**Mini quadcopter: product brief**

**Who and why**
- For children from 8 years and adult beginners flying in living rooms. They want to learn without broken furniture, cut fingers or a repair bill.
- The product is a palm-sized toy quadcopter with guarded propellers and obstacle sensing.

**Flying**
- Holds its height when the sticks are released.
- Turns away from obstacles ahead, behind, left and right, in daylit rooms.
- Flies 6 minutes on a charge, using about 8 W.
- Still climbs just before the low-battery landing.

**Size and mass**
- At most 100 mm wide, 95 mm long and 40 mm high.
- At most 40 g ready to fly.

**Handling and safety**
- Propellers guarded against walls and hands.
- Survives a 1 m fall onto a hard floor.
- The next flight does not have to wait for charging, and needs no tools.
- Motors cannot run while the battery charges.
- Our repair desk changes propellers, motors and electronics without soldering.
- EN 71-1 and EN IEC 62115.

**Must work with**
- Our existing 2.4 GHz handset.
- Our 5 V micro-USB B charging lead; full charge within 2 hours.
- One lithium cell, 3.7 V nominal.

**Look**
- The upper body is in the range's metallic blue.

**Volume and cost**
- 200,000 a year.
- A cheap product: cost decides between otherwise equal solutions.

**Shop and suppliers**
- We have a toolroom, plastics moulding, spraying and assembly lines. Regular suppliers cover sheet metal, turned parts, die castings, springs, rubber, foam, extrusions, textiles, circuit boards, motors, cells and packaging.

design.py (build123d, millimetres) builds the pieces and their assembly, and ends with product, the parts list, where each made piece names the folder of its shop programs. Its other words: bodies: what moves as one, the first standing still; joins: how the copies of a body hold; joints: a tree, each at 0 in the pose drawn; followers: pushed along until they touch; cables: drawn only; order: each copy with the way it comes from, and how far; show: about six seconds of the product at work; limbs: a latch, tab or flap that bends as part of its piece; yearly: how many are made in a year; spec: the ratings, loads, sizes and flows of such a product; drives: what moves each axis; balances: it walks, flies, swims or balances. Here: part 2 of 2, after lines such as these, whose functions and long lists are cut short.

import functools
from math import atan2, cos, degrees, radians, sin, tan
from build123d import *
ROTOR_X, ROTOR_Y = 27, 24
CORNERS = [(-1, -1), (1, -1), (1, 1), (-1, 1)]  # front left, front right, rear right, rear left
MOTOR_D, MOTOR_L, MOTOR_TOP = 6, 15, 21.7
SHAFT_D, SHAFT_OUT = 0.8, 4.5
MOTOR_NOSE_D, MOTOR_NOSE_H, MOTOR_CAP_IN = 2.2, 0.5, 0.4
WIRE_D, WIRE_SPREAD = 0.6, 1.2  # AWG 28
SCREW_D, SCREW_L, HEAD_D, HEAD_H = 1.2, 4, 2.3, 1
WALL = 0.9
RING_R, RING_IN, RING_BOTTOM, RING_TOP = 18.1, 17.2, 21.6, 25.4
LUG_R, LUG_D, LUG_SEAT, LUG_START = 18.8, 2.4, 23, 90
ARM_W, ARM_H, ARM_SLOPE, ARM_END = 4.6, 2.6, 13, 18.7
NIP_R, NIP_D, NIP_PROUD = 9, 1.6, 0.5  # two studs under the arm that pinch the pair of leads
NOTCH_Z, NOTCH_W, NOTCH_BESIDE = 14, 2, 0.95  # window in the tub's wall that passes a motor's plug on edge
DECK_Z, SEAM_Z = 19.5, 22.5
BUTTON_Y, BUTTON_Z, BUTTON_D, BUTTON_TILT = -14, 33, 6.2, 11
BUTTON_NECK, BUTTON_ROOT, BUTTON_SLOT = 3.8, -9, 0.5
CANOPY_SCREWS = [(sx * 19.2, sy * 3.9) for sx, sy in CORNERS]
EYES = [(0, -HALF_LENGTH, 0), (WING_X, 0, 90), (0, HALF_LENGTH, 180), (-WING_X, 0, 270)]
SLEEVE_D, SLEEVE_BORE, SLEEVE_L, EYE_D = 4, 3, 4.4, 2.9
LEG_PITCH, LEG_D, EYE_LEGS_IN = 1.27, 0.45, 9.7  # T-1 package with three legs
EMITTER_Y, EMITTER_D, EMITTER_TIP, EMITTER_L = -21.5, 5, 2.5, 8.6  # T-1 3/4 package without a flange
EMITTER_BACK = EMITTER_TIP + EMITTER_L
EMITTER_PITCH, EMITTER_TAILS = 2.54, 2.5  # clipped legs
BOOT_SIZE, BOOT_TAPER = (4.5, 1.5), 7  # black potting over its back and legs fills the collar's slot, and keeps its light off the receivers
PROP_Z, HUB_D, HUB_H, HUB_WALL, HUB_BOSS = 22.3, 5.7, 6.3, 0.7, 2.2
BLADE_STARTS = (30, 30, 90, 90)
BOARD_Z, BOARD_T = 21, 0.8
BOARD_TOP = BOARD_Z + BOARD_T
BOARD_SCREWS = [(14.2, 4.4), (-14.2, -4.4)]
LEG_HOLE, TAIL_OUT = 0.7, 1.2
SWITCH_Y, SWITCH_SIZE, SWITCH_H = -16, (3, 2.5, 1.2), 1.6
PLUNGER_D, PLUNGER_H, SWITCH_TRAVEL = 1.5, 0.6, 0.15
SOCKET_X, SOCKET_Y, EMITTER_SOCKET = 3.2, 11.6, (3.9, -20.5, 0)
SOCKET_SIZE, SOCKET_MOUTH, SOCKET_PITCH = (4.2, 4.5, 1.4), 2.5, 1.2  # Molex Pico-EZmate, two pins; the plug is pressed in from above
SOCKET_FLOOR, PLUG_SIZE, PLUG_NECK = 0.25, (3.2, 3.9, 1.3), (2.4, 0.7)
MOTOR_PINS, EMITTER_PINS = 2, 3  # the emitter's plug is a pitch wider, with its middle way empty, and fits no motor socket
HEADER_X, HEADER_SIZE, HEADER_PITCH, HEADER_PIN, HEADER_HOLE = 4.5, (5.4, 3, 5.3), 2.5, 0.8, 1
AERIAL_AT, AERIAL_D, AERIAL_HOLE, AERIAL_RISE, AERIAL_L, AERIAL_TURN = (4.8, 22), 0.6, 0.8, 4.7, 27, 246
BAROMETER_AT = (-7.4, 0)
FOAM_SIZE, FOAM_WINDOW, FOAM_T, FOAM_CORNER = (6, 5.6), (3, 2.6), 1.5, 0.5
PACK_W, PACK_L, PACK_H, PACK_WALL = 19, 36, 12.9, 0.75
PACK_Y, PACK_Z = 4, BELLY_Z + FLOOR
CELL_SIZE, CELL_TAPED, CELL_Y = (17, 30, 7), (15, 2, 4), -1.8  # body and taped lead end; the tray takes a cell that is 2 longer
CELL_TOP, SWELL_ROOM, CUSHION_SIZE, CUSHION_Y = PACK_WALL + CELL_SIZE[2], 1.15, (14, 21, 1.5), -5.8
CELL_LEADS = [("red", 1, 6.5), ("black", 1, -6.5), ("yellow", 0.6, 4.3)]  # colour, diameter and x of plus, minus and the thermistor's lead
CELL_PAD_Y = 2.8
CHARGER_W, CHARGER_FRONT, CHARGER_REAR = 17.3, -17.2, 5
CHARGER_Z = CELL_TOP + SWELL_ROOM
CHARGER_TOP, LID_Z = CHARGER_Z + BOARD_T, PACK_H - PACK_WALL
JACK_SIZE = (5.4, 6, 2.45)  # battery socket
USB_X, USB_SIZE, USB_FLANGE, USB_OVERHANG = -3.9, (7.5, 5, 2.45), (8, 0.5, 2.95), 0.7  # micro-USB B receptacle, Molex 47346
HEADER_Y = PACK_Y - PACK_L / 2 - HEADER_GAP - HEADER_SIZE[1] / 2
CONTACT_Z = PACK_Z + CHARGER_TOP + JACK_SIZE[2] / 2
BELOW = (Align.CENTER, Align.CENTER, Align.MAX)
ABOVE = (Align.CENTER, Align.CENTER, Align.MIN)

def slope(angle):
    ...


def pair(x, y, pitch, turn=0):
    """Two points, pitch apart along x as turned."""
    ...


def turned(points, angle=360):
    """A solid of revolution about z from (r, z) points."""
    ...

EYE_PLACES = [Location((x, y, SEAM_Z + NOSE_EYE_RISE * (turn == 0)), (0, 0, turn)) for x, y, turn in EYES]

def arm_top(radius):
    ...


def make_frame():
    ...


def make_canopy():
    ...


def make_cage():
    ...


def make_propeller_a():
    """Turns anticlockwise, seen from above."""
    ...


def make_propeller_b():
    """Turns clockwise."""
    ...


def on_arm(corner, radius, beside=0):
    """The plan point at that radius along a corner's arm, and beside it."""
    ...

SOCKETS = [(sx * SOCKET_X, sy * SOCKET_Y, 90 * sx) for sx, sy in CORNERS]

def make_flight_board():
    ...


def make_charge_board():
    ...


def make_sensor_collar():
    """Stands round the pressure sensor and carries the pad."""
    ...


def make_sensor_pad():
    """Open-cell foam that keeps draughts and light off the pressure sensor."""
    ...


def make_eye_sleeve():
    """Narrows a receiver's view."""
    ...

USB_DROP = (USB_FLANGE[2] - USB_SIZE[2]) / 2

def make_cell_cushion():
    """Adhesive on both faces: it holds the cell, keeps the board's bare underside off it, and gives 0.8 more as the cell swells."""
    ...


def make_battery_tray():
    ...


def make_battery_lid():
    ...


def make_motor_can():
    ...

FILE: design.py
def make_motor_shaft():
    with BuildPart() as shaft:
        with Locations((0, 0, SHAFT_OUT)):
            Cylinder(SHAFT_D / 2, SHAFT_OUT + MOTOR_L - 3, align=BELOW)
        chamfer(shaft.edges().group_by(Axis.Z)[-1], 0.1)
    return shaft.part


def make_screw():
    with BuildPart() as screw:
        Cylinder(HEAD_D / 2, HEAD_H, align=ABOVE)
        fillet(screw.edges().group_by(Axis.Z)[-1], 0.45)
        add(turned([(0, 0), (SCREW_D / 2, 0), (SCREW_D / 2, 0.96 - SCREW_L), (0.1, -SCREW_L), (0, -SCREW_L)]))
        with BuildSketch(Plane.XY.offset(HEAD_H)):
            Rectangle(1.2, 0.3)
            Rectangle(0.3, 1.2)
        extrude(amount=-0.5, mode=Mode.SUBTRACT)
    return screw.part


def make_receiver():
    """T-1 package looking along -y from the eye's outer face, its legs bent down into the board."""
    with BuildPart() as receiver:
        with Locations(Location((0, SLEEVE_L, 0), (90, 0, 0))):
            Cylinder(EYE_D / 2, SLEEVE_L - 0.2, align=ABOVE)
        fillet(receiver.edges().group_by(Axis.Y)[0], EYE_D / 2 - 0.05)
        with Locations(Location((0, SLEEVE_L, 0), (90, 0, 0))):
            Cylinder(1.9, 1, align=BELOW)
        for side in (-1, 0, 1):
            with BuildLine(Plane.YZ.offset(side * LEG_PITCH)) as leg:
                FilletPolyline((SLEEVE_L + 0.5, 0), (EYE_LEGS_IN, 0), (EYE_LEGS_IN, BOARD_Z - TAIL_OUT - SEAM_Z), radius=0.5)
            with BuildSketch(Plane(leg.line @ 0, z_dir=leg.line % 0)):
                Circle(LEG_D / 2)
            sweep()
    return receiver.part


def make_emitter():
    """T-1 3/4 package looking down from its back."""
    with BuildPart() as emitter:
        Cylinder(EMITTER_D / 2, EMITTER_L, align=BELOW)
        fillet(emitter.edges().group_by(Axis.Z)[0], EMITTER_D / 2 - 0.05)
        with BuildSketch():
            SlotOverall(*BOOT_SIZE)
        extrude(amount=EMITTER_TAILS, taper=BOOT_TAPER)
    return emitter.part


def more_pins(pins):
    """How much wider than with two pins a plug or socket is."""
    return (pins - 2) * SOCKET_PITCH


def plug_outline(pins, oversize=0):
    """Its neck keys the plug in the socket's mouth, at -y."""
    with BuildSketch(Plane.XY.offset(SOCKET_FLOOR)) as sketch:
        with Locations((0, PLUG_NECK[1] - SOCKET_MOUTH)):
            Rectangle(PLUG_SIZE[0] + more_pins(pins) + oversize, PLUG_SIZE[1] - PLUG_NECK[1], align=(Align.CENTER, Align.MIN))
            Rectangle(PLUG_NECK[0] + more_pins(pins), PLUG_NECK[1], align=(Align.CENTER, Align.MAX))
    return sketch.sketch


def make_socket(pins):
    with BuildPart() as socket:
        with Locations((0, -SOCKET_MOUTH)):
            Box(SOCKET_SIZE[0] + more_pins(pins), *SOCKET_SIZE[1:], align=(Align.CENTER, Align.MIN, Align.MIN))
        extrude(plug_outline(pins), amount=SOCKET_SIZE[2], mode=Mode.SUBTRACT)
    return socket.part


def cavity(pole, pins):
    """Where a lead enters its plug: plus (1) lies on pin 1, minus (-1) on the last pin."""
    return -pole * (pins - 1) * SOCKET_PITCH / 2, -SOCKET_MOUTH, SOCKET_FLOOR + PLUG_SIZE[2] / 2


def make_plug(pins):
    with BuildPart() as plug:
        extrude(plug_outline(pins, 0.04), amount=PLUG_SIZE[2])
        with Locations(*[Location(cavity(pole, pins), (90, 0, 0)) for pole in (1, -1)]):
            Hole(WIRE_D / 2 + 0.1, 0.5)
    return plug.part


def make_switch():
    with BuildPart() as switch:
        Box(*SWITCH_SIZE, align=ABOVE)
        with Locations((0, 0, SWITCH_SIZE[2])):
            Hole(PLUNGER_D / 2 + 0.03, PLUNGER_H)
    return switch.part


def make_switch_plunger():
    with BuildPart() as plunger:
        Cylinder(PLUNGER_D / 2, PLUNGER_H, align=BELOW)
    return plunger.part


def make_aerial():
    """A quarter wave at 2.4 GHz."""
    with BuildPart() as aerial:
        with BuildLine(Plane.XZ) as wire:
            FilletPolyline((0, -BOARD_T - TAIL_OUT), (0, AERIAL_RISE), (AERIAL_L, AERIAL_RISE), radius=2)
        with BuildSketch(Plane(wire.line @ 0, z_dir=wire.line % 0)):
            Circle(AERIAL_D / 2)
        sweep()
    return aerial.part


def make_battery_header():
    """Hangs under the flight board with its two pins toward the pack."""
    with BuildPart() as header:
        Box(*HEADER_SIZE, align=BELOW)
        with Locations(*pair(0, 0, HEADER_PITCH)):
            Cylinder(HEADER_PIN / 2, BOARD_T + TAIL_OUT, align=ABOVE)
        with Locations(*[Location((x, y, CONTACT_Z - BOARD_Z), (-90, 0, 0)) for x, y in pair(0, 0, HEADER_PITCH)]):
            Cylinder(HEADER_PIN / 2, HEADER_SIZE[1] / 2 + 4, align=ABOVE)
        chamfer(header.edges().group_by(Axis.Y)[-1], 0.2)
    return header.part


def make_battery_socket():
    with BuildPart() as socket:
        Box(*JACK_SIZE, align=(Align.CENTER, Align.MIN, Align.MIN))
        with Locations(*[Location((x, y, JACK_SIZE[2] / 2), (90, 0, 0)) for x, y in pair(0, 0, HEADER_PITCH)]):
            CounterSinkHole(HEADER_PIN / 2 + 0.02, HEADER_PIN / 2 + 0.55, 4.5)
    return socket.part


def make_usb_socket():
    """Micro-USB B receptacle with its flanged 6.9 x 1.85 mouth at y = 0, facing -y."""
    with BuildPart() as socket:
        Box(*USB_SIZE, align=(Align.CENTER, Align.MIN, Align.MIN))
        with Locations((0, 0, -USB_DROP)):
            Box(*USB_FLANGE, align=(Align.CENTER, Align.MIN, Align.MIN))
        with BuildSketch(Plane.XZ):
            Polygon((-2.7, 0.3), (2.7, 0.3), (3.45, 1.05), (3.45, 2.15), (-3.45, 2.15), (-3.45, 1.05), align=None)
            with Locations((0, 1.55)):
                Rectangle(5, 0.6, mode=Mode.SUBTRACT)
        extrude(amount=-3.6, mode=Mode.SUBTRACT)
    return socket.part


def make_cell():
    with BuildPart() as cell:
        Box(*CELL_SIZE, align=ABOVE)
        fillet(cell.edges().filter_by(Axis.Y), 1.8)
        with Locations((0, CELL_SIZE[1] / 2, 0.5)):  # folded tabs and thermistor under tape
            Box(*CELL_TAPED, align=(Align.CENTER, Align.MIN, Align.MIN))
    return cell.part


# Leads


def socket_place(x, y, turn):
    return Location((x, y, BOARD_TOP), (0, 0, turn))


def into_plug(socket, pole, pins):
    """The last point of a lead, and its heading."""
    turn = radians(socket[2])
    return [list((socket_place(*socket) * Pos(cavity(pole, pins))).position), [-sin(turn), cos(turn), 0]]


def motor_lead(corner, socket, pole):
    """From the motor's cap round the hollow leg, up the slit, under the arm and the ring, and over into the plug."""
    side = pole * corner[0] * corner[1]
    close, rise = side * WIRE_D / 2, slope(ARM_SLOPE)
    cap, in_channel = MOTOR_TOP - MOTOR_L + MOTOR_CAP_IN, lambda r: arm_top(r) - WALL - 0.9
    way = [  # radius, beside, height, and the heading outward and upward
        (0, side * WIRE_SPREAD, cap, 0, -1),
        (0, side * WIRE_SPREAD, cap - 1, 0, -1),
        (2, side * 0.6, cap - 3.2, 1, 0),
        (4, close, cap - 1, 0, 1),
        (4, close, 13.2, 0, 1),
        (5.8, close, in_channel(5.8), 1, rise),
        (NIP_R + 2, close, in_channel(NIP_R + 2), 1, rise),
        (16.4, close + 0.7, in_channel(16.4), 1, rise),
        (19.2, close + NOTCH_BESIDE, DECK_Z + 0.9, 0.3, 1),
        (21.8, 1.5 * close + NOTCH_BESIDE, BOARD_TOP + 1.2, 1, 0.1),
    ]
    start, out = on_arm(corner, 0), on_arm(corner, 1)
    points = [[[*on_arm(corner, r, t), z], [(out[0] - start[0]) * dr, (out[1] - start[1]) * dr, dz]] for r, t, z, dr, dz in way]
    return [["airframe", *p] for p in [*points, into_plug(socket, pole, MOTOR_PINS)]]


def emitter_lead(pole):
    """Up through the nose, round the board's front edge and into the plug."""
    end = into_plug(EMITTER_SOCKET, pole, EMITTER_PINS)
    x, y, z = end[0]
    way = [[[-pole * EMITTER_PITCH / 2, EMITTER_Y, EMITTER_BACK + EMITTER_TAILS], [0, 0, 1]], [[x, y - 3.2, z - 2.4], [0, 0, 1]], [[x, y - 0.8, z], [0, 1, 0]], end]
    return [["airframe", *p] for p in way]


def cell_lead(diameter, x):
    """Up from the taped end and forward over the cell to its pad on the charge board."""
    y, z = PACK_Y + CELL_Y + (CELL_SIZE[1] + CELL_TAPED[1]) / 2, PACK_Z + CHARGER_TOP + diameter / 2
    way = [
        [[x, y, PACK_Z + PACK_WALL + 0.5 + CELL_TAPED[2]], [0, 0, 1]],
        [[x, y, z - 2.2], [0, 0, 1]],
        [[x, y - 3.2, z + 1], [0, -1, 0]],
        [[x, PACK_Y + CHARGER_REAR, z], [0, -1, 0]],
        [[x, PACK_Y + CELL_PAD_Y, z], [0, -1, 0]],
    ]
    return [["airframe", *p] for p in way]


ROTORS = [(sx * ROTOR_X, sy * ROTOR_Y) for sx, sy in CORNERS]
ROTOR_NAMES = ["front left", "front right", "rear right", "rear left"]
CAGES = [Location((x, y, RING_TOP), (0, 0, 180 * (y > 0))) for x, y in ROTORS]
PACK = Location((0, PACK_Y, PACK_Z))
UPSIDE_DOWN = Rot(180, 0, 0)

if __name__ == "__main__":
    cage, can, shaft, screw = make_cage(), make_motor_can(), make_motor_shaft(), make_screw()
    propeller_a, propeller_b = make_propeller_a(), make_propeller_b()
    receiver, sleeve, socket, plug = make_receiver(), make_eye_sleeve(), make_socket(MOTOR_PINS), make_plug(MOTOR_PINS)
    assembly = Compound(children=[
        Location((0, 0, 0)) * make_frame(),  # Frame-1
        Location((0, 0, 0)) * make_canopy(),  # Canopy-1
        *[place * cage for place in CAGES],  # Cage
        *[Location((x, y, MOTOR_TOP)) * can for x, y in ROTORS[::2]],  # Motor A can
        *[Location((x, y, MOTOR_TOP)) * shaft for x, y in ROTORS[::2]],  # Motor A shaft
        *[Location((x, y, MOTOR_TOP)) * can for x, y in ROTORS[1::2]],  # Motor B can
        *[Location((x, y, MOTOR_TOP)) * shaft for x, y in ROTORS[1::2]],  # Motor B shaft
        *[Location((*ROTORS[k], PROP_Z), (0, 0, BLADE_STARTS[k])) * propeller_a for k in (0, 2)],  # Propeller A
        *[Location((*ROTORS[k], PROP_Z), (0, 0, BLADE_STARTS[k])) * propeller_b for k in (1, 3)],  # Propeller B
        Location((0, 0, BOARD_Z)) * make_flight_board(),  # Flight board-1
        *[place * receiver for place in EYE_PLACES],  # Infrared receiver
        *[place * Rot(-90, 0, 0) * sleeve for place in EYE_PLACES],  # Eye sleeve
        Location((0, EMITTER_Y, EMITTER_BACK)) * make_emitter(),  # Infrared emitter-1
        socket_place(*EMITTER_SOCKET) * make_socket(EMITTER_PINS),  # Emitter socket-1
        socket_place(*EMITTER_SOCKET) * make_plug(EMITTER_PINS),  # Emitter plug-1
        *[socket_place(*at) * socket for at in SOCKETS],  # Motor socket
        *[socket_place(*at) * plug for at in SOCKETS],  # Motor plug
        Location((0, SWITCH_Y, BOARD_TOP)) * make_switch(),  # Power switch-1
        Location((0, SWITCH_Y, BOARD_TOP + SWITCH_H)) * make_switch_plunger(),  # Power switch plunger-1
        Location((*AERIAL_AT, BOARD_TOP), (0, 0, AERIAL_TURN)) * make_aerial(),  # Aerial-1
        Location((*BAROMETER_AT, BOARD_TOP)) * make_sensor_collar(),  # Sensor collar-1
        Location((*BAROMETER_AT, BOARD_TOP + FOAM_T)) * make_sensor_pad(),  # Sensor pad-1
        Location((HEADER_X, HEADER_Y, BOARD_Z)) * make_battery_header(),  # Battery header-1
        PACK * make_battery_tray(),  # Battery tray-1
        PACK * make_battery_lid(),  # Battery lid-1
        PACK * Location((0, CELL_Y, PACK_WALL)) * make_cell(),  # Cell-1
        PACK * Location((0, CUSHION_Y, CELL_TOP)) * make_cell_cushion(),  # Cell cushion-1
        PACK * Location((0, 0, CHARGER_Z)) * make_charge_board(),  # Charge board-1
        PACK * Location((HEADER_X, -PACK_L / 2, CHARGER_TOP)) * make_battery_socket(),  # Battery socket-1
        PACK * Location((USB_X, CHARGER_FRONT - USB_OVERHANG, CHARGER_TOP)) * make_usb_socket(),  # USB socket-1
        *[Location((x, y, BOARD_TOP)) * screw for x, y in BOARD_SCREWS],  # Board screw
        *[Location((x, y, DECK_Z)) * UPSIDE_DOWN * screw for x, y in CANOPY_SCREWS],  # Canopy screw
        *[place * lug * Pos(0, 0, RING_BOTTOM - RING_TOP) * UPSIDE_DOWN * screw for place in CAGES for lug in PolarLocations(LUG_R, 3, LUG_START)],  # Cage screw
    ])


def copies(name, count):
    return [f"{name}-{k + 1}" for k in range(count)]


def made(name, material, finish, **more):
    return {name: {"folder": name.lower().replace(" ", "_"), "material": material, "finish": finish, **more}}


MOTORS = {hand: f"coreless motor 6 x 15, shaft 0.8, 3.7 V, 59000 rpm unloaded, 1 A with a 31 mm propeller, 3 A stalled, leads with plug, {way}" for hand, way in (("A", "anticlockwise"), ("B", "clockwise"))}
SWITCH = "tact switch 3 x 2.5 x 1.6, travel 0.15, surface mount, 12 V 50 mA"
CANS, SHAFTS, PROPELLERS = ([name.format("AB"[k % 2]) + f"-{k // 2 + 1}" for k in range(4)] for name in ("Motor {} can", "Motor {} shaft", "Propeller {}"))
SOLDERED = [*copies("Infrared receiver", 4), "Emitter socket-1", *copies("Motor socket", 4), "Power switch-1", "Aerial-1", "Battery header-1"]
LEAD_COLOURS = [{1: "white", -1: "black"}, {1: "red", -1: "blue"}]  # plus and minus of motors A and B
PLUGS = [*copies("Motor plug", 4), "Emitter plug-1"]
PINS = {"Motor": MOTOR_PINS, "Emitter": EMITTER_PINS}
UP, DOWN = [0, 0, 1], [0, 0, -1]
BUTTON_TURN = 2.3  # degrees that close the gap and click the switch
BUTTON_REACH = (BUTTON_D + BUTTON_SLOT) / 2
BUTTON_BOX = [[-BUTTON_REACH, BUTTON_Y - BUTTON_REACH, BOARD_TOP], [BUTTON_REACH, BUTTON_ROOT, BUTTON_Z + 2]]


def spin(turns):
    """Each rotor at its own count of turns, A rotors anticlockwise and B rotors clockwise."""
    return {name: 360 * n * (-1) ** k for k, (name, n) in enumerate(zip(ROTOR_NAMES, turns))}


product = {
    "name": "Mini quadcopter with obstacle avoidance",
    "yearly": 200000,
    "pieces": {
        **made("Frame", "PP", "black plastic"),
        **made("Canopy", "ABS", "#2148b8 paint"),
        **made("Cage", "PA6", "black plastic"),
        **made("Propeller A", "PA6", "black plastic"),
        **made("Propeller B", "PA6", "black plastic"),
        **made("Battery tray", "PP", "black plastic"),
        **made("Battery lid", "PP", "black plastic"),
        **made("Eye sleeve", "PVC", "black plastic"),
        **made("Sensor collar", "foam", "dark grey foam"),
        **made("Sensor pad", "foam", "dark grey foam"),
        **made("Cell cushion", "foam", "dark grey foam"),
        **made("Flight board", "FR4", "green plastic"),
        **made("Charge board", "FR4", "green plastic"),
        **{f"Motor {hand} can": {"bought": name, "material": "steel, nickel plated", "finish": "nickel", "grams": 1.6} for hand, name in MOTORS.items()},
        **{f"Motor {hand} shaft": {"bought": name, "material": "stainless steel", "finish": "steel", "grams": 0.09} for hand, name in MOTORS.items()},
        "Infrared receiver": {"bought": "infrared receiver module 3 mm, 38 kHz, with band-pass and gain control, 2.7 to 5.5 V, three legs, black lens", "material": "epoxy", "finish": "black plastic", "grams": 0.1},
        "Infrared emitter": {"bought": "infrared LED 5 mm without flange, 940 nm, 100 mA, dark diffused lens, 160 degrees, back and legs potted in opaque black, leads with plug", "material": "epoxy", "finish": "black plastic", "grams": 0.28},
        **{f"{use} socket": {"bought": f"flat wire-to-board socket, 1.2 mm pitch, {pins} pins, surface mount, 3 A", "material": "nylon", "finish": "black plastic", "grams": 0.015 * pins} for use, pins in PINS.items()},
        **{f"{use} plug": {"bought": f"flat crimp plug, 1.2 mm pitch, {pins} pins, keyed, AWG 28, 3 A", "material": "nylon", "finish": "white plastic", "grams": 0.01 * pins} for use, pins in PINS.items()},
        "Power switch": {"bought": SWITCH, "material": "steel and nylon", "finish": "steel", "grams": 0.02},
        "Power switch plunger": {"bought": SWITCH, "material": "nylon", "finish": "black plastic", "grams": 0.002},
        "Aerial": {"bought": "wire aerial 2.4 GHz, 31 mm", "material": "copper wire in pvc", "finish": "red plastic", "grams": 0.03},
        "Battery header": {"bought": "battery connector plug, 2.5 mm pitch, 2 pins, right angle, 7 A", "material": "nylon and brass", "finish": "black plastic", "grams": 0.2},
        "Battery socket": {"bought": "battery connector socket, 2.5 mm pitch, 2 pins, surface mount, 7 A", "material": "nylon and brass", "finish": "black plastic", "grams": 0.15},
        "USB socket": {"bought": "micro-USB B receptacle with flange, surface mount, 5 V 1 A", "material": "stainless steel", "finish": "steel", "grams": 0.2},
        "Cell": {"bought": "lithium polymer pouch cell 701730, 3.7 V, 300 mAh, 25C, with 10k thermistor, three leads", "material": "foil pouch, lithium polymer", "finish": "silver foil", "grams": 7},
        **{name: {"bought": "TAPPING 1.2x4"} for name in ("Board screw", "Canopy screw", "Cage screw")},
    },
    "bodies": {"airframe": ["Frame-1"], "plunger": ["Power switch plunger-1"], **{f"{name} rotor": [SHAFTS[k], PROPELLERS[k]] for k, name in enumerate(ROTOR_NAMES)}},
    "joins": [
        *[[name, "Frame-1", "press"] for name in CANS],
        *[[a, b, "press"] for a, b in zip(SHAFTS, PROPELLERS)],
        *[[name, "Flight board-1", "solder"] for name in SOLDERED],
        *[[a, b, "glue"] for a, b in zip(copies("Infrared receiver", 4), copies("Eye sleeve", 4))],
        *[[a, b, "press"] for a, b in zip(PLUGS, [*copies("Motor socket", 4), "Emitter socket-1"])],  # a friction lock
        ["Infrared emitter-1", "Frame-1", "press"],
        ["Canopy-1", "Frame-1", "press"],  # cup and slot keep it on until its screws are in
        ["Sensor collar-1", "Flight board-1", "glue"],
        ["Sensor pad-1", "Sensor collar-1", "glue"],
        ["Battery socket-1", "Charge board-1", "solder"],
        ["USB socket-1", "Charge board-1", "solder"],
        ["Cell cushion-1", "Cell-1", "glue"],
        ["Cell cushion-1", "Charge board-1", "glue"],
        ["Battery lid-1", "Battery tray-1", "snap"],
        ["Battery lid-1", "Frame-1", "snap"],  # with its tab pressed, the pack slides out to be charged
    ],
    "joints": [
        *[{"name": name, "type": "hinge", "on": "airframe", "moves": f"{name} rotor", "at": [*ROTORS[k], MOTOR_TOP], "axis": UP} for k, name in enumerate(ROTOR_NAMES)],
        {"name": "switch", "type": "slide", "on": "airframe", "moves": "plunger", "at": [0, SWITCH_Y, BOARD_TOP + SWITCH_H], "axis": UP, "range": [-SWITCH_TRAVEL, 0]},
    ],
    "limbs": [{"name": "power button", "of": "Canopy-1", "box": BUTTON_BOX, "at": [0, BUTTON_ROOT, BUTTON_Z], "axis": [1, 0, 0], "range": [0, BUTTON_TURN]}],
    "followers": [{"joint": "switch", "between": ["Power switch plunger-1", "power button"], "toward": 1}],
    # A rotor gives 13 g at 37500 rpm and 0.54 mN m. With the pack's sag and a tenth lost on the struts, full power lifts 48 g on a full cell,
    # 42 g at half charge and 40 g at 3.7 V, where it lands: 1.5, 1.3 and 1.2 times the weight. It hovers at 31300 rpm.
    "drives": [{"joint": name, "by": [CANS[k], SHAFTS[k]], "rated": 0.0005, "peak": 0.0017, "speed": 59000 * 6} for k, name in enumerate(ROTOR_NAMES)],
    "balances": True,
    # Rails: VBAT, 3.7 V from the cell through the pack's protection switch (opens at 6.8 A) and the battery connector, 2.5 A in hover and 4.3 A at full power;
    # 3.0 V at 40 mA from the flight board's regulator, for controller, gyroscope, pressure sensor and radio, and through a transistor for receivers and current amplifier;
    # 5 V at 0.3 A from micro-USB, with the pack taken out.
    # Each motor (1.1 A at most in flight, 3 A stalled): plus on pin 1 of its socket, minus through a 5.7 A low-side transistor with flyback diode.
    # The controller reads the pack's current at 0.25 V an ampere, through a 5 milliohm shunt and its amplifier. It starts the motors on a ramp,
    # and cuts all four when they take 0.6 A more than their throttle asks for a tenth of a second, as with a blocked rotor.
    # Emitter: 38 kHz bursts of 90 mA from VBAT, by its leads and three-pin plug. Receivers: four demodulated logic inputs; they stand on their own legs, as does the aerial.
    # The power switch wakes the controller or stops it; resistors then hold the motors' gates low and the rail of amplifier and receivers off. There are no brakes, encoders or fans.
    # Motors and emitter come with their plugs on; the cell's three leads are soldered to the top of the charge board
    "cables": [
        *[{"d": WIRE_D, "finish": f"{colour} plastic", "through": motor_lead(CORNERS[k], SOCKETS[k], pole)} for k in range(4) for pole, colour in LEAD_COLOURS[k % 2].items()],
        *[{"d": WIRE_D, "finish": f"{colour} plastic", "through": emitter_lead(pole)} for pole, colour in ((1, "red"), (-1, "black"))],
        *[{"d": d, "finish": f"{colour} plastic", "through": cell_lead(d, x)} for colour, d, x in CELL_LEADS],
    ],
    "order": [
        {"put": ["Frame-1"]},
        *[{"put": [a, b], "from": UP, "travel": 25} for a, b in zip(CANS, SHAFTS)],  # plug first: down the bore, out of the slit, in at the tub's window
        {"put": ["Infrared emitter-1"], "from": DOWN, "travel": 12},  # plug first, through the slot in the collar's cap
        {"group": "electronics", "steps": [
            {"put": ["Flight board-1"]},
            {"put": ["Power switch-1", "Power switch plunger-1", *copies("Motor socket", 4), "Emitter socket-1", "Sensor collar-1"], "from": UP, "travel": 8},
            {"put": ["Sensor pad-1"], "from": UP, "travel": 6},
            {"put": ["Battery header-1"], "from": DOWN, "travel": 8},
            {"put": [*copies("Infrared receiver", 4), "Aerial-1"], "from": UP, "travel": 10},
            *[{"put": [name], "from": [x / abs(x + y), y / abs(x + y), 0], "travel": 8} for name, (x, y, _) in zip(copies("Eye sleeve", 4), EYES)],
        ]},
        {"put": ["@electronics"], "from": UP, "travel": 30},
        {"put": copies("Board screw", 2), "from": UP, "travel": 10},
        {"put": PLUGS, "from": UP, "travel": 8},
        {"put": ["Canopy-1"], "from": UP, "travel": 15},
        {"put": copies("Canopy screw", 4), "from": DOWN, "travel": 22},
        {"put": PROPELLERS, "from": UP, "travel": 15},
        {"put": copies("Cage", 4), "from": UP, "travel": 15},
        {"put": copies("Cage screw", 12), "from": DOWN, "travel": 25},
        {"group": "pack", "steps": [
            {"group": "wired cell", "steps": [
                {"put": ["Cell-1"]},
                {"put": ["Cell cushion-1"], "from": UP, "travel": 10},
                {"group": "charger", "steps": [{"put": ["Charge board-1"]}, {"put": ["Battery socket-1", "USB socket-1"], "from": UP, "travel": 6}]},
                {"put": ["@charger"], "from": UP, "travel": 10},  # the cell's leads are soldered to its top, one at a time, outside the tray
            ]},
            {"put": ["Battery tray-1"]},
            {"put": ["@wired cell"], "from": UP, "travel": 15},
            {"put": ["Battery lid-1"], "from": UP, "travel": 8},
        ]},
        {"put": ["@pack"], "from": [0, 1, 0], "travel": 60},
    ],
    "show": [
        {"move": {"power button": BUTTON_TURN}, "seconds": 0.4},  # switch on
        {"light": True, "move": {"power button": 0}, "seconds": 0.4},
        {"move": spin((2, 2, 2, 2)), "seconds": 1.5},  # spin up
        {"move": spin((8, 8, 8, 8)), "seconds": 1.5, "steady": True},  # hover
        {"move": spin((13, 13, 15, 15)), "seconds": 1.5, "steady": True},  # forward: the rear pair runs faster
        {"move": spin((20, 18, 22, 20)), "seconds": 1.5, "steady": True},  # yaw: one diagonal runs faster
    ],
    "spec": {"size": [90, 85, 35], "grams": 31, "volts": 3.7, "watts": 8, "run_hours": 0.1},
}
